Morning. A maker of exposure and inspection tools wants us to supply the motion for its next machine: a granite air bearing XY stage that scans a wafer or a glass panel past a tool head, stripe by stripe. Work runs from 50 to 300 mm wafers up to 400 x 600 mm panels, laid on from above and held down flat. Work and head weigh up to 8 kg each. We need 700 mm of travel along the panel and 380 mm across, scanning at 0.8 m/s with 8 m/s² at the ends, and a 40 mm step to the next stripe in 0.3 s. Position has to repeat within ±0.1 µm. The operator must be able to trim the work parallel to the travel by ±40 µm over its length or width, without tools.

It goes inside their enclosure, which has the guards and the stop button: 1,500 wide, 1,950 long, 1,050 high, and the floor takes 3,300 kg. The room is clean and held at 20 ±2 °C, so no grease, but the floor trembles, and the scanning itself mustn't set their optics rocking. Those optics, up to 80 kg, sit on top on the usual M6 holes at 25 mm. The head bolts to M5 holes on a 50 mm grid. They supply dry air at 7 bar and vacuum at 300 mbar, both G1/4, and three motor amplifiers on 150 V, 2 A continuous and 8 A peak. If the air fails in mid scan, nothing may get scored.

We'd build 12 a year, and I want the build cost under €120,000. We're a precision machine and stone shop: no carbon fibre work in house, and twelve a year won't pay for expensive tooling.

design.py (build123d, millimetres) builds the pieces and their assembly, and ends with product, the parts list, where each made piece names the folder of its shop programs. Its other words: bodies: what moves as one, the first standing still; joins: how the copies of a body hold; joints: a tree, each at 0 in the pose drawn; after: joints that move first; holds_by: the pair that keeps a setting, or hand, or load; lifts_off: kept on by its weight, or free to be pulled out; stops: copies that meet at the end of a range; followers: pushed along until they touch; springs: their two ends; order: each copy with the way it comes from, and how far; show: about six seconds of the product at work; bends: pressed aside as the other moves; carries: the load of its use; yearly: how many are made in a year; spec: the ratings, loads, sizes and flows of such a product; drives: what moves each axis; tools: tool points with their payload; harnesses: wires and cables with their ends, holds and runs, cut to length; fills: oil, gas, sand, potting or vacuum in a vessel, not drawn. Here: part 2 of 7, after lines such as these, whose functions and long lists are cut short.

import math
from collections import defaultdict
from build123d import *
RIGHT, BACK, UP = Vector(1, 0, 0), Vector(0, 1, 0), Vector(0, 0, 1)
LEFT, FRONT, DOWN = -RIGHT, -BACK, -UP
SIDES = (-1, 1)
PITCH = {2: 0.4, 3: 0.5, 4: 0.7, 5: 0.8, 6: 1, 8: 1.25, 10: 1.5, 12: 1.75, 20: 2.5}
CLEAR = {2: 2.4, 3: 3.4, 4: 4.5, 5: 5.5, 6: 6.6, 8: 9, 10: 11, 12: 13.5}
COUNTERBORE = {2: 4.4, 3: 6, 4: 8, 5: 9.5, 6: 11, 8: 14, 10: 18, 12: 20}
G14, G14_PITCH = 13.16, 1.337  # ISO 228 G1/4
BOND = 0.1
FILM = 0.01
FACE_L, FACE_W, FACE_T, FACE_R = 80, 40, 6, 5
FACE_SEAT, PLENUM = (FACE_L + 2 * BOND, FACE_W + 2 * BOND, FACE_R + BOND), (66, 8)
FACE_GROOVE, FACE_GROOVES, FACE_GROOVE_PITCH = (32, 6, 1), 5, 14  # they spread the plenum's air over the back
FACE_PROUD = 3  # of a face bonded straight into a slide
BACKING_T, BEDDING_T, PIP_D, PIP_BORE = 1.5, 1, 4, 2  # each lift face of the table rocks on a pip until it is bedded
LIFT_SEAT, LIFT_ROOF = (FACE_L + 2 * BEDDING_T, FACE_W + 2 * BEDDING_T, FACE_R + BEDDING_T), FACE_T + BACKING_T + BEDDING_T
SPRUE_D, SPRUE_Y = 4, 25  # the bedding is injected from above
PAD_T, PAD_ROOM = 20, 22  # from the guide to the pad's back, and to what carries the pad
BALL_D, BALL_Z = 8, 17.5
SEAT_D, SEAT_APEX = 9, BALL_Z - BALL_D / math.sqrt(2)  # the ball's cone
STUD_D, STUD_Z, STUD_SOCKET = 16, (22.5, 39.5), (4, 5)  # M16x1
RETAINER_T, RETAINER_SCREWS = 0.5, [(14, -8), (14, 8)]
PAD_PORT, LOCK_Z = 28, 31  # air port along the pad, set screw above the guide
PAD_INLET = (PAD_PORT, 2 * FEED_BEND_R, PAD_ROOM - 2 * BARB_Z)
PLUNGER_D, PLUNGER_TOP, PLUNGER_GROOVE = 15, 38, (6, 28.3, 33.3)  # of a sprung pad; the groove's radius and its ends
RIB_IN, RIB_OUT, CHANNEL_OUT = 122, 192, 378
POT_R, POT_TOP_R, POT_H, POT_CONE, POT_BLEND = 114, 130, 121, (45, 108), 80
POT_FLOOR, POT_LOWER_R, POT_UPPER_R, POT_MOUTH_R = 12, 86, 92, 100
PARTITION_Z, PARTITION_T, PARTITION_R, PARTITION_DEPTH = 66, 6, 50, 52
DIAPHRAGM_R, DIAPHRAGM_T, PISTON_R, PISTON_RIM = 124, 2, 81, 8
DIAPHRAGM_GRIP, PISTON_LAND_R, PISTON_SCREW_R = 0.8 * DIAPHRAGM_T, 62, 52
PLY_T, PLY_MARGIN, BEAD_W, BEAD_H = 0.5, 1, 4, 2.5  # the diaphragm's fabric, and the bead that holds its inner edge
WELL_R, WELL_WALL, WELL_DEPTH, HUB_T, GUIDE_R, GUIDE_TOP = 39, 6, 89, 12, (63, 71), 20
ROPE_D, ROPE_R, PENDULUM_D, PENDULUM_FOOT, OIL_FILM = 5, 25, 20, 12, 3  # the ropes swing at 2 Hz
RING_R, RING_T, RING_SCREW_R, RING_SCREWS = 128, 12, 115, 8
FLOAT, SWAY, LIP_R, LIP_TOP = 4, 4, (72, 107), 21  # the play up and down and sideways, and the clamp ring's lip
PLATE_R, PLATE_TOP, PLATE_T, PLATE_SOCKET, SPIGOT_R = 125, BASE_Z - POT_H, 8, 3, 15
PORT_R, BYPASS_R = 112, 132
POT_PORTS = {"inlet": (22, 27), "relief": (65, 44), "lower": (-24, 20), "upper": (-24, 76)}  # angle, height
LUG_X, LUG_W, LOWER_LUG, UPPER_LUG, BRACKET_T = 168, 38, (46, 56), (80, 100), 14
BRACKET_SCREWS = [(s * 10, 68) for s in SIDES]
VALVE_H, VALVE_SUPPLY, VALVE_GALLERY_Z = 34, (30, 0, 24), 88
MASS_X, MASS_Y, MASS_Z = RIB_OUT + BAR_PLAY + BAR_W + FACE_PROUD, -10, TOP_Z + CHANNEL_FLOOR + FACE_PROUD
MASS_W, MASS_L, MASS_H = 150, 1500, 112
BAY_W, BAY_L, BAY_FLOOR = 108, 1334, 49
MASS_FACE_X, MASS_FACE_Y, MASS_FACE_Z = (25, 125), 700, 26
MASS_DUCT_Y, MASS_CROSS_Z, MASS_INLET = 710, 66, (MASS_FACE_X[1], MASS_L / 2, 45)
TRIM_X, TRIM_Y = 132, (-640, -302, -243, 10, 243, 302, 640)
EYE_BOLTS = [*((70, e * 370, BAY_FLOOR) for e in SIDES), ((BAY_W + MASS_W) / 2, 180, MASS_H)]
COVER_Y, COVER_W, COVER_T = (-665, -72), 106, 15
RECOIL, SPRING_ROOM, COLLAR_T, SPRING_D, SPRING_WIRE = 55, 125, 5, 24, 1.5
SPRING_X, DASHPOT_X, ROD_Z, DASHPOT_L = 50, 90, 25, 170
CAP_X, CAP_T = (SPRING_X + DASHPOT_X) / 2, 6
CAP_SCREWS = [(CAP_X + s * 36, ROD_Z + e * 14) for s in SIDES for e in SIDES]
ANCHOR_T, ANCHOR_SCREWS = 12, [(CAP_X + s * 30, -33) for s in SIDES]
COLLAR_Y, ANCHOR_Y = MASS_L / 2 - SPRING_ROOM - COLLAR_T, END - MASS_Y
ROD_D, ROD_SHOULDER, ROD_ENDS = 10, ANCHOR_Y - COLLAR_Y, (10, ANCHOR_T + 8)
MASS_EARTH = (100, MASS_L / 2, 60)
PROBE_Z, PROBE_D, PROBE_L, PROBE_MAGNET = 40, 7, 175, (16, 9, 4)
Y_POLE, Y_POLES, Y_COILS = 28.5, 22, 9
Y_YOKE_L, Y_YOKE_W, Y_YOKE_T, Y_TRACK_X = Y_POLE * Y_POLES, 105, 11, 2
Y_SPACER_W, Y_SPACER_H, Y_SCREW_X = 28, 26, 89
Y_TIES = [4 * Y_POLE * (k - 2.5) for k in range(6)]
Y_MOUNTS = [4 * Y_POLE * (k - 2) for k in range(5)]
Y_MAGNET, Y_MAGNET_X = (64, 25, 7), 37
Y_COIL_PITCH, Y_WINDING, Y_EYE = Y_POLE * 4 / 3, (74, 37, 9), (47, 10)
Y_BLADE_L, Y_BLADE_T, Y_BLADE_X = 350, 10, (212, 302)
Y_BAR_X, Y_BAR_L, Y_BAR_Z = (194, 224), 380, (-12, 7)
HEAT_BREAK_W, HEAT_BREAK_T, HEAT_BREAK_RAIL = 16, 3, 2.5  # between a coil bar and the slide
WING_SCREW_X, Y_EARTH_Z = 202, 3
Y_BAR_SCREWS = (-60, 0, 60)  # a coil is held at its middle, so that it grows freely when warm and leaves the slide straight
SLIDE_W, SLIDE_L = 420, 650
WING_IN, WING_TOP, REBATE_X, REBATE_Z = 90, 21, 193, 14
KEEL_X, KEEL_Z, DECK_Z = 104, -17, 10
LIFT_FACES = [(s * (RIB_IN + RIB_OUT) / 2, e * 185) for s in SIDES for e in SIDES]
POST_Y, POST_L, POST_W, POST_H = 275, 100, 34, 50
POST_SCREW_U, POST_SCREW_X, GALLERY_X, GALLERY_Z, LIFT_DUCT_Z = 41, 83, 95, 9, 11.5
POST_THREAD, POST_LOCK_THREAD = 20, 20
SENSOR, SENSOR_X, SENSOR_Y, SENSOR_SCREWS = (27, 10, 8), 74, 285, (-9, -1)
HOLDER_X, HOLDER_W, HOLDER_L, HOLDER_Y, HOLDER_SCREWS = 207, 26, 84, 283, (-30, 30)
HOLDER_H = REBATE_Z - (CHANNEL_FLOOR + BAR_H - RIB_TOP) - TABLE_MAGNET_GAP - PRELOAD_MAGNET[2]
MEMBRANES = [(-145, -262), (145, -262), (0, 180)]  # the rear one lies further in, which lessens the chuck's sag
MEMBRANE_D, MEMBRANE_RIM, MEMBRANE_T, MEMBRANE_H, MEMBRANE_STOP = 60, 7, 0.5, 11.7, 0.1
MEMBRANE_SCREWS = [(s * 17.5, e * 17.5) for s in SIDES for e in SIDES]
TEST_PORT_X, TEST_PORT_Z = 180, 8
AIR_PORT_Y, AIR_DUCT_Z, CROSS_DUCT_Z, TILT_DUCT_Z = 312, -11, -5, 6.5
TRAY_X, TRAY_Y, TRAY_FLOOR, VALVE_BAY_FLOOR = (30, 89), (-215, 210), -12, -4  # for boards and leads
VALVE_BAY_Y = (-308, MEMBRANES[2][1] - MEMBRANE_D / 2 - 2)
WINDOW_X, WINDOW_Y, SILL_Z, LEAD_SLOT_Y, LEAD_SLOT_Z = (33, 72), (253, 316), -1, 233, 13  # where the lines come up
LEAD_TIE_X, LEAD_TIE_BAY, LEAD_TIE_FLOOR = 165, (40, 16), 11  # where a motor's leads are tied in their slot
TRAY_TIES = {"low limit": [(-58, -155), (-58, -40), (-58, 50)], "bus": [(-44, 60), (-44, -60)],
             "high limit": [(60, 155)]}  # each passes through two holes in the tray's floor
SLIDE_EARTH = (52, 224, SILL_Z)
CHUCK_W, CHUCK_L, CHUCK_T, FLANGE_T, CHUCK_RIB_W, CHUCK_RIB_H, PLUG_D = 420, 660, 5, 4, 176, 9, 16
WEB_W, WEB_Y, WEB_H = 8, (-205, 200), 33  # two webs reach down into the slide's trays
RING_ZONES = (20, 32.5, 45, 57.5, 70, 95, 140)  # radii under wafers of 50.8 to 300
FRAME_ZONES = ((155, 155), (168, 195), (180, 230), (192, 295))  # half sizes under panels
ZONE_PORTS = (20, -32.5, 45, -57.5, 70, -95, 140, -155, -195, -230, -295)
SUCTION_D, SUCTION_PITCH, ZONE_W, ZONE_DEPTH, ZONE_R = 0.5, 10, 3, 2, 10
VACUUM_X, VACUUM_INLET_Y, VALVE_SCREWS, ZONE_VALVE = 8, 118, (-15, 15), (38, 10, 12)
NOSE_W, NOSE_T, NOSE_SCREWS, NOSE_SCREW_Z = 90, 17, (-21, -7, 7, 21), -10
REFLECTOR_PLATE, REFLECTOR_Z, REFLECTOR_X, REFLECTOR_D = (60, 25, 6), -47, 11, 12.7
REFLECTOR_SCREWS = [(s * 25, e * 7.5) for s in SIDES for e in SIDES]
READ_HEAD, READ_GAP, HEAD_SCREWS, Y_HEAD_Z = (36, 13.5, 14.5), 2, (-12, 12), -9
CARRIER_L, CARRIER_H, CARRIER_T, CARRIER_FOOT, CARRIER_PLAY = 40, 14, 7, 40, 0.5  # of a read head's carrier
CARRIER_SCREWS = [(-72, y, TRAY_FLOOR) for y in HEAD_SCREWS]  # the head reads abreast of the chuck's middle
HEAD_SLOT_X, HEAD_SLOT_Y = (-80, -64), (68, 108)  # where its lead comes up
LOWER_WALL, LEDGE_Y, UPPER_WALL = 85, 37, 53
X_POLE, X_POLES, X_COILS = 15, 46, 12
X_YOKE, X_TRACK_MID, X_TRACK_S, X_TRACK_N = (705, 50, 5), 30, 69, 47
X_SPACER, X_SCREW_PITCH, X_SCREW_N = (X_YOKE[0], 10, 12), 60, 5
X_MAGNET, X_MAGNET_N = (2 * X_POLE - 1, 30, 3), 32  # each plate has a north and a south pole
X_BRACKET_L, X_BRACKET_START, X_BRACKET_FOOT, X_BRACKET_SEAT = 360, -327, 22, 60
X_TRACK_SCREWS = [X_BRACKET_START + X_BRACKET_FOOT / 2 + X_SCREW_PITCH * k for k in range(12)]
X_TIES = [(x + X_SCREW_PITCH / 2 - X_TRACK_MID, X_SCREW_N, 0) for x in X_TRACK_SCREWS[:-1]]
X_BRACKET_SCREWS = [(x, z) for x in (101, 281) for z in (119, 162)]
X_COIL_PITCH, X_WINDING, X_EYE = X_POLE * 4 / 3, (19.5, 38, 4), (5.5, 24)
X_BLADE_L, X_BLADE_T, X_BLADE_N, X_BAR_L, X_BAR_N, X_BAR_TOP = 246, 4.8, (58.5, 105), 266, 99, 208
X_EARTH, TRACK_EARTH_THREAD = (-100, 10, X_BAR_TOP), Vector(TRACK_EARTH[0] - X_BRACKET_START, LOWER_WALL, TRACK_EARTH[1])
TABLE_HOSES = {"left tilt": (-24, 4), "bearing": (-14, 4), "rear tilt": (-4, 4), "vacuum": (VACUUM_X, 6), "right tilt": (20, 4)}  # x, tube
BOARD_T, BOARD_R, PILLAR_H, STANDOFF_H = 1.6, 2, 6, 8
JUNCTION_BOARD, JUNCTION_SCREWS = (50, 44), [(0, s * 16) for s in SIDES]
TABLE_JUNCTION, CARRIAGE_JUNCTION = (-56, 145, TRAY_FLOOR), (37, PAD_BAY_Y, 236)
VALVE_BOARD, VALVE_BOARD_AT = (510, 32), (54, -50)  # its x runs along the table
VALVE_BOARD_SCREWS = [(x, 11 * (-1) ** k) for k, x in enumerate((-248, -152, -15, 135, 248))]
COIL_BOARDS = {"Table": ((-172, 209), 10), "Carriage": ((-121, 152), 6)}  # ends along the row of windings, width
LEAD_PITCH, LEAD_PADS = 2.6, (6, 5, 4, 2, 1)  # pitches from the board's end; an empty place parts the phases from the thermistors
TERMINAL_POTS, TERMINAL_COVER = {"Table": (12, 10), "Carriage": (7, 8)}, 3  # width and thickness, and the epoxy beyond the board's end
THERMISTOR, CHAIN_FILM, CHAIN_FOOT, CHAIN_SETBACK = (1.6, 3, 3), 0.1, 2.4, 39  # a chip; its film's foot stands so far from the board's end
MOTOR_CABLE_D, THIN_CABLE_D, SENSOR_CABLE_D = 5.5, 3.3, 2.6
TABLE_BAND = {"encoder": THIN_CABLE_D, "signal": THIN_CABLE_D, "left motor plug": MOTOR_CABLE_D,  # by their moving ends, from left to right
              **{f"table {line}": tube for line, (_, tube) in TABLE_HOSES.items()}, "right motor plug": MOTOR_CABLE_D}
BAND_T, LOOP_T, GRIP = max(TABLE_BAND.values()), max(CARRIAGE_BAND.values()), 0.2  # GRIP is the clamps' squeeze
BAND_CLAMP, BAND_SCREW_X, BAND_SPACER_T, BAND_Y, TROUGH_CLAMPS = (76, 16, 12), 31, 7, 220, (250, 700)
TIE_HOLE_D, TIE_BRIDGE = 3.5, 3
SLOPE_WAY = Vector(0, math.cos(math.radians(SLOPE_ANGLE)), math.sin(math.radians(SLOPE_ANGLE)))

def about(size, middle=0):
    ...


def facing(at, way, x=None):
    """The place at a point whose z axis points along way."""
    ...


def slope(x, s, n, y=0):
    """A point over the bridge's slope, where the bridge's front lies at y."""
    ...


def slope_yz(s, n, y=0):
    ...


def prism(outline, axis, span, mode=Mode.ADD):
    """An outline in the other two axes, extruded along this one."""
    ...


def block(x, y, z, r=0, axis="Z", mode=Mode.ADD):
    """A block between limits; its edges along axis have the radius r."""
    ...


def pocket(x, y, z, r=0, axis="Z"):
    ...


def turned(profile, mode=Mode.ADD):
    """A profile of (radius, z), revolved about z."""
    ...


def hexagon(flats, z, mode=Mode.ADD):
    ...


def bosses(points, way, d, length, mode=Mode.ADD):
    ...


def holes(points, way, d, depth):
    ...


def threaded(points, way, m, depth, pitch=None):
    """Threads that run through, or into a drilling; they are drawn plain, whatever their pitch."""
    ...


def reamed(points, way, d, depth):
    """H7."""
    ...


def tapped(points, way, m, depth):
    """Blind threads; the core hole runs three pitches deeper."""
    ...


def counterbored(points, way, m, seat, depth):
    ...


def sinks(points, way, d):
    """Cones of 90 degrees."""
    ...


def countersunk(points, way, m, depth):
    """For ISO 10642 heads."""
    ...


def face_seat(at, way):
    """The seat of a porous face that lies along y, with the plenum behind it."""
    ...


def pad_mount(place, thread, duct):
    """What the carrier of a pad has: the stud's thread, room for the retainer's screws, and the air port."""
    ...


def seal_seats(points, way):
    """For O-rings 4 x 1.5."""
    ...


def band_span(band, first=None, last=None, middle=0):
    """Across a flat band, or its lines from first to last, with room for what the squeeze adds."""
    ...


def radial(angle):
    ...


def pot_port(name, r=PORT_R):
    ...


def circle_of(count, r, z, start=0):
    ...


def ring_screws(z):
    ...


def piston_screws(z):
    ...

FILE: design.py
def make_isolator_housing():
    with BuildPart() as housing:
        turned([(0, 0), (POT_R - 2, 0), (POT_R, 2), (POT_R, POT_CONE[0]), (POT_TOP_R, POT_CONE[1]), (POT_TOP_R, POT_H),
                (POT_MOUTH_R, POT_H), (POT_UPPER_R, POT_H - 15), (POT_UPPER_R, PARTITION_Z), (POT_LOWER_R, PARTITION_Z),
                (POT_LOWER_R, POT_FLOOR + 3), (POT_LOWER_R - 3, POT_FLOOR), (0, POT_FLOOR)])
        fillet(housing.edges().sort_by_distance((0, POT_R, POT_CONE[0]))[0], POT_BLEND)
        tapped(ring_screws(POT_H), DOWN, 6, 15)
        for name, (angle, _) in POT_PORTS.items():
            holes([pot_port(name, POT_TOP_R)], -radial(angle), 20, POT_TOP_R - PORT_R)
            threaded([pot_port(name)], -radial(angle), 10, 10, pitch=1)
            holes([pot_port(name)], -radial(angle), 9, 30)
        pocket((PORT_R, POT_TOP_R), about(LUG_W + 8), (14, UPPER_LUG[1] + 4), 4, "X")
        tapped([(PORT_R, y, z) for y, z in BRACKET_SCREWS], LEFT, 5, 12.5)
        threaded([(PORT_R, 0, VALVE_GALLERY_Z)], LEFT, 6, 8)  # the levelling valve's air comes in
        holes([(PORT_R, 0, VALVE_GALLERY_Z)], LEFT, 5, PORT_R - POT_UPPER_R + 2)
    return housing.part


def make_partition():
    """A cup round the piston's well, which parts the load chamber from the damping chamber. It bears 6 bar with the throttle shut."""
    t, r, floor, rim = PARTITION_T, PARTITION_R, -PARTITION_DEPTH, POT_UPPER_R - BOND
    with BuildPart() as partition:
        turned([(0, floor), (r + t - 2, floor), (r + t, floor + 2), (r + t, -3), (r + t + 3, 0), (rim - 1, 0), (rim, 1), (rim, t),
                (r, t), (r, floor + t), (0, floor + t)])
    return partition.part


def folded_ring(t, margin=0, mode=Mode.ADD):
    """A layer of this thickness in the middle of the diaphragm, so much short of its edges."""
    fold, r = (POT_MOUTH_R + PISTON_R + 1) / 2, (POT_MOUTH_R - PISTON_R - 1 - DIAPHRAGM_T) / 2
    inner, outer, under = PISTON_LAND_R + 1 + margin, DIAPHRAGM_R - margin, (DIAPHRAGM_T - t) / 2
    with BuildSketch(Plane.XZ) as section:
        with Locations((fold, 0)):
            Circle(r + t / 2)
        with Locations((inner, under)):
            Rectangle(outer - inner, 2 * r, align=Align.MIN, mode=Mode.INTERSECT)
            Rectangle(outer - inner, t, align=Align.MIN)
        with Locations((fold, 0)):
            Circle(r - t / 2, mode=Mode.SUBTRACT)
    revolve(section.sketch, Axis.Z, mode=mode)


def make_diaphragm_ply():
    """Polyester cloth that carries the fold's pull, 5 N/mm at 6 bar."""
    with BuildPart() as ply:
        folded_ring(PLY_T, PLY_MARGIN)
        holes(ring_screws(0), UP, CLEAR[6], DIAPHRAGM_T)
    return ply.part


def make_diaphragm():
    hole = PISTON_LAND_R + 1
    with BuildPart() as diaphragm:
        folded_ring(DIAPHRAGM_T)
        turned([(hole, 0), (hole, -BEAD_H), (hole + BEAD_W, -BEAD_H), (hole + BEAD_W, 0)])
        folded_ring(PLY_T, PLY_MARGIN, Mode.SUBTRACT)
        holes(ring_screws(0), UP, CLEAR[6], DIAPHRAGM_T)
    return diaphragm.part


def make_clamp_ring():
    """Its lip stops the piston upward, and the support plate sideways."""
    grip, mouth, (inner, outer) = DIAPHRAGM_GRIP, POT_MOUTH_R + 1, LIP_R
    stop = grip + PISTON_RIM + FLOAT
    with BuildPart() as ring:
        turned([(inner, stop), (mouth, stop), (mouth, grip), (DIAPHRAGM_R + 1, grip), (DIAPHRAGM_R + 1, 0), (RING_R, 0),
                (RING_R, RING_T - 1), (RING_R - 1, RING_T), (outer, RING_T), (outer, LIP_TOP), (inner, LIP_TOP)])
        countersunk(ring_screws(RING_T), DOWN, 6, RING_T)
    return ring.part


def make_isolator_piston():
    """Hangs under the diaphragm, which lies on z = 0; the pendulum swings in the oil of its well."""
    r, under, groove = WELL_R + WELL_WALL, -WELL_DEPTH - WELL_WALL, PISTON_LAND_R + BEAD_W + 1.2
    with BuildPart() as piston:
        turned([(0, under), (r - 2, under), (r, under + 2), (r, -30), (PISTON_R, -PISTON_RIM), (PISTON_R, -1), (PISTON_R - 1, 0),
                (groove, 0), (groove, -BEAD_H), (PISTON_LAND_R, -BEAD_H), (PISTON_LAND_R, DIAPHRAGM_GRIP),
                (WELL_R, DIAPHRAGM_GRIP), (WELL_R, -WELL_DEPTH), (0, -WELL_DEPTH)])
        tapped(piston_screws(DIAPHRAGM_GRIP), DOWN, 6, 12)
    return piston.part


def make_piston_disc():
    """Clamps the diaphragm on the piston and carries the pendulum's ropes; its collar runs in the clamp ring."""
    bore, spigot, (inner, outer) = PENDULUM_D / 2 + SWAY + 1, WELL_R - 0.1, GUIDE_R
    with BuildPart() as disc:
        turned([(bore, -3), (spigot, -3), (spigot, 0), (PISTON_R - 1, 0), (PISTON_R, 1), (PISTON_R, PISTON_RIM), (outer, PISTON_RIM),
                (outer, GUIDE_TOP - 1), (outer - 1, GUIDE_TOP), (inner, GUIDE_TOP), (inner, HUB_T), (bore, HUB_T)])
        counterbored(piston_screws(HUB_T), DOWN, 6, 6.5, HUB_T)
        holes(circle_of(3, ROPE_R, HUB_T), DOWN, 8.5, HUB_T + 3)
    return disc.part


def make_pendulum_post():
    """Its foot hangs on three ropes, and its top carries the support plate."""
    foot, r, top = WELL_R - SWAY - 1, PENDULUM_D / 2 - 0.05, WELL_DEPTH - OIL_FILM + PLATE_TOP - PLATE_T + PLATE_SOCKET
    with BuildPart() as post:
        turned([(0, 0), (foot, 0), (foot, PENDULUM_FOOT), (r + 3, PENDULUM_FOOT), (r, PENDULUM_FOOT + 3), (r, top - 0.5), (r - 0.5, top), (0, top)])
        tapped([(0, 0, top)], DOWN, 10, 20)
        threaded(circle_of(3, ROPE_R, 0), UP, 8, PENDULUM_FOOT)
    return post.part


def make_support_plate():
    """Without air its rim lands on the clamp ring."""
    recess, under, ceiling, top = LIP_R[1] + SWAY, RING_T + FLOAT, PLATE_TOP - PLATE_T, PLATE_TOP + 8
    with BuildPart() as plate:
        turned([(0, ceiling), (recess, ceiling), (recess, under), (PLATE_R, under), (PLATE_R, PLATE_TOP), (SPIGOT_R, PLATE_TOP),
                (SPIGOT_R, top - 2), (SPIGOT_R - 2, top), (0, top)])
        holes([(0, 0, ceiling)], UP, PENDULUM_D, PLATE_SOCKET)
        counterbored([(0, 0, top)], DOWN, 10, top - PLATE_TOP, top - ceiling)
    return plate.part


def make_valve_bracket():
    """From the housing's flat along x; the valve's air passes through the upper lug."""
    reach, (low, shelf), (high, top) = LUG_X - PORT_R, LOWER_LUG, UPPER_LUG
    with BuildPart() as bracket:
        prism([(0, 18), (BRACKET_T, 18), (reach - 12, low), (reach, low), (reach, shelf), (BRACKET_T, shelf), (BRACKET_T, high),
               (reach, high), (reach, top), (0, top)], "Y", about(LUG_W))
        fillet(bracket.edges().sort_by_distance((reach - 12, 0, low))[0], 8)
        for under, over in (LOWER_LUG, UPPER_LUG):
            bosses([(reach, 0, under)], UP, LUG_W, over - under)
        threaded([(reach, 0, top)], DOWN, 12, 10, pitch=1)
        holes([(reach, 0, top)], DOWN, 11, 15)
        holes([(0, 0, VALVE_GALLERY_Z)], RIGHT, 7, reach - 2)
        holes([(0, 0, VALVE_GALLERY_Z)], RIGHT, 11.2, 1.2)  # for an O-ring 8 x 1.5
        holes([(0, y, z) for y, z in BRACKET_SCREWS], RIGHT, CLEAR[5], BRACKET_T)
    return bracket.part


# ======== Air pads: z = 0 is the guide

def make_porous_face():
    """Epoxy paint seals its edge all round, so its air goes into the film: at 5 bar it lifts 480 N on 0.01 and 650 N on 0.008."""
    length, width, depth = FACE_GROOVE
    with BuildPart() as face:
        block(about(FACE_L), about(FACE_W), (FILM, FACE_T), FACE_R)
        with BuildSketch(Plane.XY.offset(FACE_T)):
            with GridLocations(FACE_GROOVE_PITCH, 0, FACE_GROOVES, 1):
                SlotOverall(length, width, rotation=90)
            Rectangle((FACE_GROOVES - 1) * FACE_GROOVE_PITCH, width)
        extrude(amount=-depth, mode=Mode.SUBTRACT)
    return face.part


def make_face_backing():
    """Shuts the grooves of a lift face against its bedding."""
    with BuildPart() as backing:
        block(about(FACE_L), about(FACE_W), (0, BACKING_T), FACE_R)
        holes([(0, 0, 0)], UP, PIP_BORE, BACKING_T)
    return backing.part


def lift_seat(x, y, mode):
    length, width, r = LIFT_SEAT
    block(about(width, x), about(length, y), (FACE_PROUD, LIFT_ROOF), r, mode=mode)


def make_face_bedding():
    """Fixes a lift face as it lies on its rib, once magnets, springs and weight have bent the slide."""
    with BuildPart() as bedding:
        lift_seat(0, 0, Mode.ADD)
        pocket(about(FACE_W), about(FACE_L), (0, FACE_T + BACKING_T), FACE_R)
        bosses([(0, 0, 0)], UP, PIP_D, LIFT_ROOF, Mode.SUBTRACT)
        bosses([(0, e * SPRUE_Y, LIFT_ROOF) for e in SIDES], UP, SPRUE_D, WING_TOP - LIFT_ROOF)
    return bedding.part


def make_pad_body():
    apex, mouth = SEAT_APEX, SEAT_D / 2
    with BuildPart() as pad:
        block(about(FACE_L), about(FACE_W), (FACE_T, PAD_T), FACE_R)
        with BuildSketch(Plane.XY.offset(FACE_T)):
            SlotOverall(*PLENUM)
        extrude(amount=1, mode=Mode.SUBTRACT)
        holes([(0, 0, PAD_T)], DOWN, SEAT_D + 2, PAD_T - apex - mouth)
        holes([(0, 0, PAD_T)], DOWN, 3, PAD_T - apex + 0.5)
        sinks([(0, 0, apex + mouth)], DOWN, SEAT_D)
        pocket((PAD_PORT - 5, FACE_L), (-6, FACE_W), (PAD_INLET[2], PAD_T), 4.5)
        threaded([PAD_INLET], DOWN, 3, PAD_INLET[2] - FACE_T)
        holes([(-PAD_PORT, 0, PAD_T)], DOWN, 3, PAD_T)
        tapped([(-PAD_PORT, 0, PAD_T)], DOWN, 5, 6.5)  # test port
        tapped([(u, v, PAD_T) for u, v in RETAINER_SCREWS], DOWN, 3, 7)
        tapped([(-FACE_L / 2, 0, 12)], RIGHT, 4, 5)  # for a handle
    return pad.part


def make_ball_stud():
    r, (low, high) = STUD_D / 2, STUD_Z
    with BuildPart() as stud:
        turned([(0, BALL_Z), (2.5, BALL_Z), (2.5, low), (r - 0.6, low), (r, low + 0.6), (r, high - 0.6), (r - 0.6, high), (0, high)])
        with Locations((0, 0, BALL_Z)):
            Sphere(BALL_D / 2)
        hexagon(STUD_SOCKET[0], (high - STUD_SOCKET[1], high), Mode.SUBTRACT)
    return stud.part


def make_ball_plunger():
    """Slides in its post, where a screw's tip in the groove keeps it; its spigot centres the disc springs."""
    r, low, top, (floor, near, far) = PLUNGER_D / 2 - 0.02, STUD_Z[0], PLUNGER_TOP, PLUNGER_GROOVE
    with BuildPart() as plunger:
        turned([(0, BALL_Z), (2.5, BALL_Z), (2.5, low), (r - 0.6, low), (r, low + 0.6), (r, near), (floor, near), (floor, far), (r, far),
                (r, top - 0.4), (r - 0.4, top), (3.5, top), (3.5, top + 5.5), (3, top + 6), (0, top + 6)])
        with Locations((0, 0, BALL_Z)):
            Sphere(BALL_D / 2)
    return plunger.part


def make_pad_retainer():
    """A spring fork behind the ball. It holds only the pad's own weight, off the guide; the load goes from the ball into the cone."""
    slot = 2 * math.sqrt((BALL_D / 2) ** 2 - (PAD_T - BALL_Z) ** 2)
    with BuildPart() as retainer:
        with BuildSketch():
            with Locations((6, 0)):
                RectangleRounded(27, 26, 2)
            with Locations((-10, 0)):
                SlotCenterToCenter(20, slot, mode=Mode.SUBTRACT)
            with Locations(*RETAINER_SCREWS):
                Circle(CLEAR[3] / 2, mode=Mode.SUBTRACT)
        extrude(amount=RETAINER_T)
    return retainer.part


# ======== Reaction masses and the table's motors

def make_reaction_mass(side):
    """side: 1 the right one, -1 its mirror image."""
    with BuildPart() as mass:
        block((0, MASS_W), about(MASS_L), (0, MASS_H))
        pocket((-10, BAY_W), about(BAY_L), (BAY_FLOOR, MASS_H), 6)
        tapped([(Y_TRACK_X + Y_SCREW_X, e * Y_YOKE_L / 2 + y, BAY_FLOOR) for e in SIDES for y in Y_MOUNTS], DOWN, 6, 16)
        trims = [(TRIM_X, y, MASS_H) for y in TRIM_Y]  # for trim weights
        holes(trims, DOWN, COUNTERBORE[8], 8.5)
        tapped(trims, DOWN, 8, 24)
        tapped(EYE_BOLTS, DOWN, 12, 24)
        ducts = [(x, e * MASS_DUCT_Y, MASS_H) for x in MASS_FACE_X for e in SIDES]
        holes(ducts, DOWN, COUNTERBORE[12], 12.5)
        tapped(ducts, DOWN, 12, 32)
        holes([(x, y, 0) for x, y, _ in ducts], UP, 6, MASS_H - 32)
        for end in SIDES:
            for x in MASS_FACE_X:
                face_seat((x, end * MASS_FACE_Y, 0), UP)
            for x, way in ((0, RIGHT), (MASS_W, LEFT)):
                face_seat((x, end * MASS_FACE_Y, MASS_FACE_Z), way)
                holes([(x, end * MASS_DUCT_Y, MASS_FACE_Z)], way, 4, MASS_FACE_X[0])
            cross = [(MASS_W, end * MASS_DUCT_Y, MASS_CROSS_Z)]
            holes(cross, LEFT, 5, MASS_FACE_X[1])
            threaded(cross, LEFT, 6, 8)
        gallery = [MASS_INLET]
        holes(gallery, FRONT, 10, MASS_L / 2 + MASS_DUCT_Y + 6)
        holes(gallery, FRONT, 11.8, 16)
        threaded(gallery, FRONT, G14, 12, pitch=G14_PITCH)
        holes([(SPRING_X, MASS_L / 2, ROD_Z)], FRONT, SPRING_D + 2, 2 * SPRING_ROOM + COLLAR_T)
        holes([(DASHPOT_X, MASS_L / 2, ROD_Z)], FRONT, 20, DASHPOT_L)
        holes([(CAP_X, MASS_L / 2, PROBE_Z)], FRONT, PROBE_D + 3, MASS_L / 2 - ANCHOR_Y + PROBE_L + RECOIL + 30)
        tapped([(x, MASS_L / 2, z) for x, z in CAP_SCREWS], FRONT, 5, 8)
        tapped([MASS_EARTH], FRONT, 4, 9)
        if side < 0:
            mirror(about=Plane.YZ, mode=Mode.REPLACE)
    return mass.part


def make_track_cover(side):
    (front, rear), w = COVER_Y, side * COVER_W
    with BuildPart() as cover:
        prism([(0, front), (w - side * 4, front), (w, front + 4), (w, rear), (0, rear)], "Z", (0, COVER_T))
        counterbored([(side * (Y_TRACK_X + Y_SCREW_X), y - Y_YOKE_L / 2, COVER_T) for y in Y_MOUNTS], DOWN, 6, 6.5, COVER_T)
    return cover.part


def make_table_yoke():
    """From the track's mouth along x; the magnets lie on z = 0. Turned over, its threads meet the other yoke's screws."""
    with BuildPart() as yoke:
        block((0, Y_YOKE_W), about(Y_YOKE_L - 0.2), (0, Y_YOKE_T))
        counterbored([(Y_SCREW_X, y, Y_YOKE_T) for y in Y_TIES[::2] + Y_MOUNTS], DOWN, 6, 6.5, Y_YOKE_T)
        threaded([(Y_SCREW_X, y, Y_YOKE_T) for y in Y_TIES[1::2]], DOWN, 6, Y_YOKE_T)
    return yoke.part


def make_table_spacer():
    with BuildPart() as spacer:
        block((Y_YOKE_W - Y_SPACER_W, Y_YOKE_W), about(Y_YOKE_L - 0.2), (0, Y_SPACER_H))
        holes([(Y_SCREW_X, y, 0) for y in Y_TIES + Y_MOUNTS], UP, CLEAR[6], Y_SPACER_H)
    return spacer.part


def windings(points, size, eye, mode=Mode.ADD):
    """Flat racetrack coils that lie on these points, each with its two ends led out to the board."""
    eye_r = min(eye) / 2 - 0.5
    with BuildSketch(Plane.XY.offset(points[0][2])) as coils:
        with Locations(*[point[:2] for point in points]):
            RectangleRounded(*size[:2], eye_r + (size[0] - eye[0]) / 2)
            RectangleRounded(*eye, eye_r, mode=Mode.SUBTRACT)
    extrude(coils.sketch, amount=size[2], mode=mode)
    for x, y, z in points:
        across, along = WINDING_ENDS[size]
        block([x + u for u in across], [y + v for v in along], about(1, z + size[2] / 2), mode=mode)


# The windings lie in the middle of their blade, between two glass veils that the epoxy soaks and that are left undrawn
Y_WINDINGS = [(MASS_X + Y_TRACK_X + Y_MAGNET_X - Y_BAR_X[0], (k - (Y_COILS - 1) / 2) * Y_COIL_PITCH, (Y_BLADE_T - Y_WINDING[2]) / 2)
              for k in range(Y_COILS)]
X_WINDINGS = [((k - (X_COILS - 1) / 2) * X_COIL_PITCH, X_TRACK_N + X_MAGNET_N - X_BLADE_N[0], (X_BLADE_T - X_WINDING[2]) / 2)
              for k in range(X_COILS)]
COILS = {"Table": (Y_WINDINGS, Y_WINDING, Y_EYE), "Carriage": (X_WINDINGS, X_WINDING, X_EYE)}
BLADES = {"Table": (Y_BLADE_L, Y_BAR_L, Y_BLADE_T), "Carriage": (X_BLADE_L, X_BAR_L, X_BLADE_T)}
WINDING_ENDS = {Y_WINDING: ((-41, -36), about(2)), X_WINDING: (about(1.2), (18, 19.5))}


def make_winding(size, eye):
    with BuildPart() as winding:
        windings([(0, 0, 0)], size, eye)
    return winding.part


COIL_BOARD_PLACES = {
    "Table": facing(((Y_BLADE_X[0] + Y_BAR_X[1]) / 2 - Y_BAR_X[0], 0, (Y_BLADE_T - BOARD_T) / 2), UP, BACK),
    "Carriage": facing((0, X_BLADE_N[1] - X_BLADE_N[0] - 3.5, (X_BLADE_T - BOARD_T) / 2), UP, LEFT)}


def make_coil_board(axis):
    """Links a motor's windings in star, and carries the pads of its thermistors and its leads."""
    ends, width = COIL_BOARDS[axis]
    with BuildPart() as board:
        block(ends, about(width), (0, BOARD_T))
    return board.part


def make_thermistor_chain(axis):
    """Three chips in series on a film, in the coil board's frame; each lies on the copper in the eye of one phase's winding."""
    (points, size, eye), (w, length, h) = COILS[axis], THERMISTOR
    foot, under = COIL_BOARDS[axis][0][1] - CHAIN_SETBACK, (BOARD_T + size[2]) / 2
    eyes = sorted(tuple(Plane(COIL_BOARD_PLACES[axis]).to_local_coords(Vector(point))) for point in points)[-3:]
    chips, film = [(x + (min(eye) - w) / 2, y) for x, y, _ in eyes], (under, under + CHAIN_FILM)
    with BuildPart() as chain:
        block(about(CHAIN_FOOT, foot), about(w), (BOARD_T, film[1]))
        block((chips[0][0] - w / 2, foot), about(w), film)
        for x, y in chips:
            block(about(w, x), (0, y), film)
            block(about(w, x), about(length, y), (under - h, film[1]))
    return chain.part


def coil_board_room(axis):
    return [COIL_BOARD_PLACES[axis] * make(axis) for make in (make_coil_board, make_thermistor_chain)]


def lead_pads(axis):
    return [COIL_BOARDS[axis][0][1] - k * LEAD_PITCH for k in LEAD_PADS]


def make_terminal_potting(axis):
    """Buries the coil board's tongue and its solder joints; in the board's frame, with the leads leaving toward -z."""
    # The epoxy closes round each lead; their five holes are drawn as one slot
    (ends, width), (w, t), (first, *_, last), (blade, bar, groove) = COIL_BOARDS[axis], TERMINAL_POTS[axis], lead_pads(axis), BLADES[axis]
    with BuildPart() as potting:
        block((blade / 2, bar / 2), about(w), about(groove, BOARD_T / 2))
        block((bar / 2, ends[1] + TERMINAL_COVER), about(w), about(t, BOARD_T / 2))
        pocket(ends, about(width), (0, BOARD_T))
        pocket((first - LEAD_PITCH / 2, last + LEAD_PITCH / 2), about(LEAD_PITCH), (-t, 0), 1)
    return potting.part


def make_table_potting():
    room = coil_board_room("Table")
    with BuildPart() as potting:
        block([x - Y_BAR_X[0] for x in Y_BLADE_X], about(Y_BLADE_L), (0, Y_BLADE_T))
        windings(Y_WINDINGS, Y_WINDING, Y_EYE, Mode.SUBTRACT)
        add(room, mode=Mode.SUBTRACT)
    return potting.part


def make_table_coil_bar():
    """Alike at both ends, so that it serves either side."""
    inner, outer = Y_BAR_X
    with BuildPart() as bar:
        block((0, outer - inner), about(Y_BAR_L), Y_BAR_Z)
        pocket((Y_BLADE_X[0] - inner, outer - inner), about(Y_BAR_L), about(Y_BLADE_T))
        tapped([(WING_SCREW_X - inner, y, Y_BAR_Z[1]) for y in Y_BAR_SCREWS], DOWN, 5, 12)
        for end in SIDES:
            tapped([(WING_SCREW_X - inner, end * Y_BAR_L / 2, Y_EARTH_Z)], FRONT * end, 4, 9)
    return bar.part


def make_heat_break():
    """A ladder of glass laminate; it keeps most of a coil's heat out of the slide."""
    w, window = HEAT_BREAK_W, HEAT_BREAK_W - 2 * HEAT_BREAK_RAIL
    with BuildPart() as strip:
        block(about(w), about(2 * Y_BAR_SCREWS[-1] + w), (0, HEAT_BREAK_T))
        for near, far in zip(Y_BAR_SCREWS, Y_BAR_SCREWS[1:]):
            pocket(about(window), (near + w / 2, far - w / 2), (0, HEAT_BREAK_T), 3.5)
        holes([(0, y, 0) for y in Y_BAR_SCREWS], UP, CLEAR[5], HEAT_BREAK_T)
    return strip.part


def make_centring_rod():
    """Ground bar with M6 at both ends; z = 0 is the front of the collar between the two springs."""
    r = ROD_D / 2

    def end(shoulder, way, length):
        return [(x, shoulder + way * z) for x, z in ((r, 0), (2.2, 0), (2.2, 2), (3, 2), (3, length - 0.7), (2.3, length), (0, length))]

    with BuildPart() as rod:
        turned([*reversed(end(COLLAR_T, -1, ROD_ENDS[0])), *end(ROD_SHOULDER, 1, ROD_ENDS[1])])
    return rod.part


def make_spring_collar():
    with BuildPart() as collar:
        r = ROD_D / 2
        turned([(0, -26), (r - 1, -26), (r, -25), (r, 0), (SPRING_D / 2, 0), (SPRING_D / 2, COLLAR_T), (0, COLLAR_T)])
        tapped([(0, 0, COLLAR_T)], DOWN, 6, ROD_ENDS[0] + 2)
    return collar.part


def make_spring_cap():
    (d, bore, t), probe = PROBE_MAGNET, [(0, PROBE_Z - ROD_Z, CAP_T)]
    with BuildPart() as cap:
        block(about(86), (-21, 28), (0, CAP_T), 3)
        holes([(x - CAP_X, z - ROD_Z, 0) for x, z in CAP_SCREWS], UP, CLEAR[5], CAP_T)
        holes([(x - CAP_X, 0, 0) for x in (SPRING_X, DASHPOT_X)], UP, 12, CAP_T)
        holes(probe, DOWN, d + 0.5, t)
        holes(probe, DOWN, bore + 1, CAP_T)
    return cap.part


def make_anchor_plate():
    with BuildPart() as anchor:
        block(about(90), (0, ANCHOR_T), (-50, PROBE_Z + 14), 4, "Y")
        holes([(x - CAP_X, 0, z) for x, z in ANCHOR_SCREWS], BACK, CLEAR[8], ANCHOR_T)
        holes([(x - CAP_X, 0, ROD_Z) for x in (SPRING_X, DASHPOT_X)], BACK, CLEAR[6], ANCHOR_T)
        threaded([(0, 0, PROBE_Z)], BACK, 12, ANCHOR_T, pitch=1)
    return anchor.part


# ======== Table

POST_PORTS = [(s * GALLERY_X, e * (POST_Y - PAD_PORT), KEEL_Z) for s in SIDES for e in SIDES]

POST_SCREWS = [(s * POST_SCREW_X, e * POST_Y + u * POST_SCREW_U) for s in SIDES for e in SIDES for u in SIDES]
WING_SCREWS = [*Y_BAR_SCREWS, *(e * HOLDER_Y + y for e in SIDES for y in HOLDER_SCREWS)]
AIR_DUCTS = {"left tilt": (MEMBRANES[0][1], AIR_DUCT_Z), "bearing": (POST_Y - PAD_PORT, CROSS_DUCT_Z), "rear tilt": (MEMBRANES[2][1], AIR_DUCT_Z),
             "vacuum": (VACUUM_INLET_Y, AIR_DUCT_Z), "right tilt": (MEMBRANES[1][1], AIR_DUCT_Z)}  # where each hose's drilling ends
SLIDE_DUCTS = [  # mouth, way, diameter, depth, thread of its plug
    *(((s * GALLERY_X, SLIDE_L / 2, GALLERY_Z), FRONT, 5, SLIDE_L / 2 + POST_Y - PAD_PORT + 4, 6) for s in SIDES),
    *(((math.copysign(REBATE_X, x), y, LIFT_DUCT_Z), LEFT * math.copysign(1, x), 3, REBATE_X - GALLERY_X + 1.5, 4) for x, y in LIFT_FACES),
    ((KEEL_X, *AIR_DUCTS["bearing"]), LEFT, 3, KEEL_X + GALLERY_X + 3, 4),
    *(((TABLE_HOSES[line][0], SLIDE_L / 2, z), FRONT, plug - PITCH[plug], SLIDE_L / 2 - y + 3, plug)
      for line, (y, z) in AIR_DUCTS.items() for plug in [6 if line == "vacuum" else 5]),
    *(duct for s, line in zip(SIDES, ("left tilt", "right tilt")) for y, z in [AIR_DUCTS[line]] for duct in (
        ((s * KEEL_X, y, z), LEFT * s, 3, KEEL_X - abs(TABLE_HOSES[line][0]), 4),
        ((s * GALLERY_X, y, WING_TOP), DOWN, 3, WING_TOP - z + 2, 4),
        ((s * REBATE_X, y, TILT_DUCT_Z), LEFT * s, 3, REBATE_X - GALLERY_X + 3, 4)))]
ON_TABLE_JUNCTION = facing(TABLE_JUNCTION, UP, FRONT)
ON_VALVE_BOARD = facing((*VALVE_BOARD_AT, -CHUCK_RIB_H), DOWN, BACK)


def spots(place, points, z=0):
    return [(place * Pos(x, y, z)).position for x, y in points]


def make_table_slide():
    half = [(KEEL_X, KEEL_Z), (KEEL_X, FACE_PROUD), (REBATE_X, FACE_PROUD), (REBATE_X, REBATE_Z), (SLIDE_W / 2, REBATE_Z),
            (SLIDE_W / 2, WING_TOP), (WING_IN, WING_TOP), (WING_IN, DECK_Z)]
    with BuildPart() as slide:
        prism([*half, *((-x, z) for x, z in reversed(half))], "Y", about(SLIDE_L))
        pocket((-TRAY_X[0] - 6, 74), VALVE_BAY_Y, (VALVE_BAY_FLOOR, DECK_Z), 8)  # for the zone valves and their board
        for side in SIDES:
            pocket([side * x for x in TRAY_X], TRAY_Y, (TRAY_FLOOR, DECK_Z), 8)
            pocket((side * 52, side * 68), (side * 178, side * 206), (KEEL_Z, DECK_Z), 7)  # a limit sensor's lead comes in
            pocket([side * x for x in WINDOW_X], WINDOW_Y, (KEEL_Z, DECK_Z), 8)
            pocket((side * (WINDOW_X[0] + 4), side * WINDOW_X[1]), (TRAY_Y[1] - 20, WINDOW_Y[0] + 20), (SILL_Z, DECK_Z), 8)
            pocket((side * (WING_IN - 5), side * (SLIDE_W / 2 + 5)), about(8, LEAD_SLOT_Y), (LEAD_SLOT_Z, WING_TOP), 3.5)
            pocket(about(LEAD_TIE_BAY[0], side * LEAD_TIE_X), about(LEAD_TIE_BAY[1], LEAD_SLOT_Y), (LEAD_TIE_FLOOR, WING_TOP), 3.5)
            pocket((side * 112, side * 184), (-125, 125), (FACE_PROUD + 5, WING_TOP), 8)
            countersunk([(side * WING_SCREW_X, y, WING_TOP) for y in WING_SCREWS], DOWN, 5, WING_TOP - REBATE_Z)
        for x, y in LIFT_FACES:
            lift_seat(x, y, Mode.SUBTRACT)
        pips = [(x, y, LIFT_ROOF - BEDDING_T) for x, y in LIFT_FACES]
        bosses(pips, UP, PIP_D, BEDDING_T)
        holes(pips, UP, PIP_BORE, LIFT_DUCT_Z - LIFT_ROOF + BEDDING_T)
        holes([(x, y + e * SPRUE_Y, WING_TOP) for x, y in LIFT_FACES for e in SIDES], DOWN, SPRUE_D, WING_TOP - LIFT_ROOF)
        for mouth, way, d, depth, plug in SLIDE_DUCTS:
            holes([mouth], way, d, depth)
            tapped([mouth], way, plug, plug + 2)
        holes(POST_PORTS, UP, 3, GALLERY_Z - KEEL_Z)
        seal_seats(POST_PORTS, UP)
        tapped([(x, y, KEEL_Z) for x, y in POST_SCREWS], UP, 6, 14)
        holes([(x, y, WING_TOP) for x, y in MEMBRANES[:2]], DOWN, MEMBRANE_D + 2, WING_TOP - DECK_Z)
        threaded([(x + u, y + v, DECK_Z) for x, y in MEMBRANES[:2] for u, v in MEMBRANE_SCREWS], DOWN, 4, DECK_Z)
        tapped([(u, MEMBRANES[2][1] + v, DECK_Z) for u, v in MEMBRANE_SCREWS], DOWN, 4, 9)
        for line, (x, _) in TABLE_HOSES.items():
            threaded([(x, AIR_PORT_Y, KEEL_Z)], UP, 5, 4)
            holes([(x, AIR_PORT_Y, KEEL_Z)], UP, 4.2, AIR_DUCTS[line][1] - KEEL_Z + 4)
        holes([(x, y, DECK_Z) for x, y in MEMBRANES[:2]], DOWN, 2, DECK_Z - TILT_DUCT_Z)
        holes([(TABLE_HOSES["rear tilt"][0], MEMBRANES[2][1], DECK_Z)], DOWN, 3, DECK_Z - AIR_DUCT_Z)
        vacuum = [(VACUUM_X, VACUUM_INLET_Y, VALVE_BAY_FLOOR)]  # for the bellows that bridges the gap to the chuck
        holes(vacuum, DOWN, 4.2, VALVE_BAY_FLOOR - AIR_DUCT_Z)
        threaded(vacuum, DOWN, 5, 4.5)
        tests = [(s * TEST_PORT_X, -SLIDE_L / 2, TEST_PORT_Z) for s in SIDES]
        tapped(tests, BACK, 5, 5)
        holes(tests, BACK, 2.5, SLIDE_L / 2 + MEMBRANES[0][1])
        tapped([(x, -SLIDE_L / 2, NOSE_SCREW_Z) for x in NOSE_SCREWS], BACK, 4, 10)
        pocket((-KEEL_X, CARRIER_T + CARRIER_PLAY - KEEL_X), about(CARRIER_L + 4), (KEEL_Z - 10, Y_HEAD_Z + CARRIER_H / 2 + 1), 3.5, "X")
        holes(CARRIER_SCREWS, DOWN, 4 + 2 * CARRIER_PLAY, TRAY_FLOOR - KEEL_Z)
        pocket(HEAD_SLOT_X, HEAD_SLOT_Y, (KEEL_Z, TRAY_FLOOR), 7)
        tapped([(s * BAND_SCREW_X, BAND_Y, KEEL_Z) for s in SIDES], UP, 6, 14)
        tapped([SLIDE_EARTH], DOWN, 4, 9)
        for ties in TRAY_TIES.values():
            holes([(x + s * (TIE_BRIDGE + TIE_HOLE_D) / 2, y, TRAY_FLOOR) for x, y in ties for s in SIDES], DOWN, TIE_HOLE_D, TRAY_FLOOR - KEEL_Z)
        threaded(spots(ON_TABLE_JUNCTION, JUNCTION_SCREWS), DOWN, 3, TRAY_FLOOR - KEEL_Z)
    return slide.part


def make_pad_post(sprung=False):
    """In its pad's frame; alike above and below, so that it serves both ends. Its lock screw is reached from the table's end."""
    back = PAD_ROOM + POST_W
    with BuildPart() as post:
        block(about(POST_L), about(POST_H), (PAD_ROOM, back))
        pad_mount(Location(), 0 if sprung else POST_THREAD, RIB_IN - GALLERY_X - PAD_ROOM + 3.5)
        if sprung:
            reamed([(0, 0, PAD_ROOM)], UP, PLUNGER_D, POST_W)
            threaded([(0, 0, back)], DOWN, STUD_D, POST_W - POST_THREAD, pitch=1)
        else:
            holes([(0, 0, back)], DOWN, STUD_D + 2, POST_W - POST_THREAD)
        holes([(-POST_L / 2, 0, LOCK_Z)], RIGHT, CLEAR[4], POST_L / 2 - POST_LOCK_THREAD)
        threaded([(-POST_LOCK_THREAD, 0, LOCK_Z)], RIGHT, 4, POST_LOCK_THREAD - 4)
        for side in SIDES:
            y, way = side * POST_H / 2, FRONT * side
            counterbored([(u * POST_SCREW_U, y, RIB_IN - POST_SCREW_X) for u in SIDES], way, 6, 6.5, POST_H)
            holes([(PAD_PORT, y, RIB_IN - GALLERY_X)], way, 3.3, POST_H / 2 + 1.2)
            threaded([(PAD_PORT, y, RIB_IN - GALLERY_X)], way, 4, 5.5)
            tapped([(u, y, RIB_IN - SENSOR_X) for u in SENSOR_SCREWS], way, 3, 7)
    return post.part


def make_head_carrier():
    """From the keel's lower left edge. It shifts and turns under its screws, which are reached from the tray, to align the read head."""
    t, head = CARRIER_T, Y_HEAD_Z - KEEL_Z
    with BuildPart() as carrier:
        prism([(0, -t), (CARRIER_FOOT, -t), (CARRIER_FOOT, 0), (t, 0), (t, head + CARRIER_H / 2), (0, head + CARRIER_H / 2)], "Y", about(CARRIER_L))
        threaded([(x + KEEL_X, y, 0) for x, y, _ in CARRIER_SCREWS], DOWN, 4, t)
        threaded([(0, y, head) for y in HEAD_SCREWS], RIGHT, 3, t)
    return carrier.part


def make_magnet_holder():
    with BuildPart() as holder:
        block(about(HOLDER_W), about(HOLDER_L), (-HOLDER_H, 0))
        tapped([(WING_SCREW_X - HOLDER_X, y, 0) for y in HOLDER_SCREWS], DOWN, 5, 11)
    return holder.part


def make_tilt_membrane():
    """Five bar lift its boss by 0.08. If someone leans on the chuck, the boss lands on the slide."""
    r = MEMBRANE_D / 2
    with BuildPart() as membrane:
        turned([(0, MEMBRANE_STOP), (8, MEMBRANE_STOP), (8, 1), (17, 1), (17, 0), (18, 0), (18, 1.2), (20, 1.2), (20, 0), (r, 0),
                (r, MEMBRANE_RIM), (17, MEMBRANE_RIM), (17, 1 + MEMBRANE_T), (8, 1 + MEMBRANE_T), (8, MEMBRANE_H), (0, MEMBRANE_H)])
        pocket(about(20), about(4), (0, 1))  # the air comes in under the boss
        holes([(x, y, 0) for x, y in MEMBRANE_SCREWS], UP, CLEAR[4], MEMBRANE_RIM)
        tapped([(0, 0, MEMBRANE_H)], DOWN, 4, 7)
    return membrane.part


def make_chuck_body():
    """z = 0 lies on the membranes."""
    length = CHUCK_L - 12
    with BuildPart() as chuck:
        block(about(CHUCK_W - 12), about(length), (0, FLANGE_T))
        block(about(CHUCK_RIB_W), about(length), (-CHUCK_RIB_H, 0))
        for side in SIDES:
            block(about(WEB_W, side * (CHUCK_RIB_W - WEB_W) / 2), WEB_Y, (-WEB_H, 0))
        holes([(*MEMBRANES[2], -CHUCK_RIB_H)], UP, MEMBRANE_D + 4, CHUCK_RIB_H)
        for side in SIDES:  # the motors' leads pass
            pocket((side * 58, side * CHUCK_RIB_W), (LEAD_SLOT_Y - 12, LEAD_SLOT_Y + 40), (-CHUCK_RIB_H, 0), 8)
        countersunk([(x, y, FLANGE_T) for x, y in MEMBRANES], DOWN, 4, FLANGE_T)
        gallery = [(VACUUM_X, -length / 2, -3)]
        holes(gallery, BACK, 5, length / 2 + max(ZONE_PORTS) + 4)
        threaded(gallery, BACK, 6, 8)
        holes([(0, y, -CHUCK_RIB_H) for y in ZONE_PORTS], UP, 2.5, CHUCK_RIB_H + FLANGE_T)
        holes([(VACUUM_X, y, -CHUCK_RIB_H) for y in ZONE_PORTS], UP, 2.5, 6)
        holes([(VACUUM_X, VACUUM_INLET_Y, -CHUCK_RIB_H)], UP, 4, 6)
        tapped(spots(ON_VALVE_BOARD, VALVE_BOARD_SCREWS), UP, 3, 6)
        tapped([(x, y, -CHUCK_RIB_H) for x in VALVE_SCREWS for y in ZONE_PORTS], UP, 2, 5.5)
    return chuck.part


def make_chuck_plate():
    # Each zone's groove reaches the top through a row of suction holes, which are left undrawn
    with BuildPart() as plate:
        block(about(CHUCK_W), about(CHUCK_L), (0, CHUCK_T), 2)
        with BuildSketch():
            for x, y in reversed(FRAME_ZONES):
                RectangleRounded(2 * x + ZONE_W, 2 * y + ZONE_W, ZONE_R + ZONE_W / 2)
                RectangleRounded(2 * x - ZONE_W, 2 * y - ZONE_W, ZONE_R - ZONE_W / 2, mode=Mode.SUBTRACT)
            for r in reversed(RING_ZONES):
                Circle(r + ZONE_W / 2)
                Circle(r - ZONE_W / 2, mode=Mode.SUBTRACT)
        extrude(amount=ZONE_DEPTH, mode=Mode.SUBTRACT)
        reamed([(x, y, 0) for x, y in MEMBRANES], UP, PLUG_D, CHUCK_T)
        holes([(-66, -FRAME_ZONES[0][1], 0)], UP, 2.5, CHUCK_T)  # leaks unless a panel lies on it
    return plate.part


def make_chuck_plug():
    """Lies in its bore over a screw of the chuck, and lifts out with a suction pen."""
    r = PLUG_D / 2 - 0.05
    with BuildPart() as plug:
        turned([(0, 0), (r - 0.4, 0), (r, 1), (r, CHUCK_T - 1), (0, CHUCK_T - 1)])
    return plug.part


def make_nose_bracket():
    """y = 0 lies on the slide's front."""
    (low, high), w = about(REFLECTOR_PLATE[1], REFLECTOR_Z), REFLECTOR_PLATE[0] / 2
    with BuildPart() as nose:
        half = [(w, low), (w, high), (NOSE_W / 2, high + 16), (NOSE_W / 2, DECK_Z)]
        prism([*half, *((-x, z) for x, z in reversed(half))], "Y", (-NOSE_T, 0))
        prism([(-NOSE_T, high + 8), (-5, DECK_Z), (-NOSE_T, DECK_Z)], "X", about(NOSE_W), Mode.SUBTRACT)
        counterbored([(x, -NOSE_T, NOSE_SCREW_Z) for x in NOSE_SCREWS], BACK, 4, NOSE_T - 4, NOSE_T)
        tapped([(x, -NOSE_T, REFLECTOR_Z + z) for x, z in REFLECTOR_SCREWS], BACK, 3, 7)
    return nose.part


def make_reflector_plate():
    """Holds two corner cubes for the laser that maps position and yaw."""
    w, h, t = REFLECTOR_PLATE
    with BuildPart() as plate:
        block(about(w), about(h), (0, t))
        holes([(s * REFLECTOR_X, 0, 0) for s in SIDES], UP, REFLECTOR_D + BOND, t)
        counterbored([(x, y, t) for x, y in REFLECTOR_SCREWS], DOWN, 3, 3, t)
    return plate.part


def make_band_clamp():
    """A bridge that presses the table's band on the face under it, by both motor cables and the vacuum hose."""
    w, length, h = BAND_CLAMP
    with BuildPart() as clamp:
        block(about(w), about(length), (0, h))
        pocket(band_span(TABLE_BAND), about(length), (0, MOTOR_CABLE_D - GRIP))
        pocket(band_span(TABLE_BAND, "table vacuum", "table vacuum"), about(length), (0, BAND_T - GRIP))
        holes([(s * BAND_SCREW_X, 0, 0) for s in SIDES], UP, CLEAR[6], h)
    return clamp.part


def make_band_spacer():
    """Brings the band level with the elbows under the slide."""
    with BuildPart() as spacer:
        block(about(BAND_CLAMP[0]), about(BAND_CLAMP[1]), (0, BAND_SPACER_T))
        holes([(s * BAND_SCREW_X, 0, 0) for s in SIDES], UP, CLEAR[6], BAND_SPACER_T)
    return spacer.part


def make_board(size, screws):
    with BuildPart() as board:
        block(about(size[0]), about(size[1]), (0, BOARD_T), BOARD_R)
        holes([(x, y, 0) for x, y in screws], UP, 3.2, BOARD_T)
    return board.part


# ======== Carriage and its motor

def make_track_bracket():
    """A wedge on the bridge's wall, in the bridge's y and z, from its left end."""
    ledge_s, under_n = X_TRACK_S - 19, X_TRACK_N - 20
    front = [slope_yz(s, n) for s, n in ((ledge_s, under_n), (ledge_s, X_TRACK_N), (X_TRACK_S, X_TRACK_N), (X_TRACK_S, X_TRACK_N + 41))]
    feet = range(0, X_BRACKET_L, X_SCREW_PITCH)
    with BuildPart() as bracket:
        prism([*front, (LOWER_WALL, front[-1][1]), (LOWER_WALL, front[0][1])], "X", (0, X_BRACKET_L))
        for x in feet:
            pocket((x + X_BRACKET_FOOT, x + X_SCREW_PITCH + 5 * (x == feet[-1])), (0, X_BRACKET_SEAT), (100, 140), 3.5, "Y")
        counterbored([(x, 0, z) for x, z in X_BRACKET_SCREWS], BACK, 6, X_BRACKET_SEAT, LOWER_WALL)
        tapped([slope(x + X_BRACKET_FOOT / 2, X_TRACK_S, X_TRACK_N + X_SCREW_N) for x in feet], SLOPE_WAY, 4, 10)
        tapped([TRACK_EARTH_THREAD], FRONT, 6, 14)
    return bracket.part


def make_carriage_yoke(back=False):
    """The screws that tie the track together pass through the back one into the front one."""
    length, height, t = X_YOKE
    with BuildPart() as yoke:
        block(about(length), (0, height), (0, t))
        holes([(x - X_TRACK_MID, X_SCREW_N, 0) for x in X_TRACK_SCREWS], UP, CLEAR[4], t)
        (countersunk if back else threaded)(X_TIES, UP, 3, t)
    return yoke.part
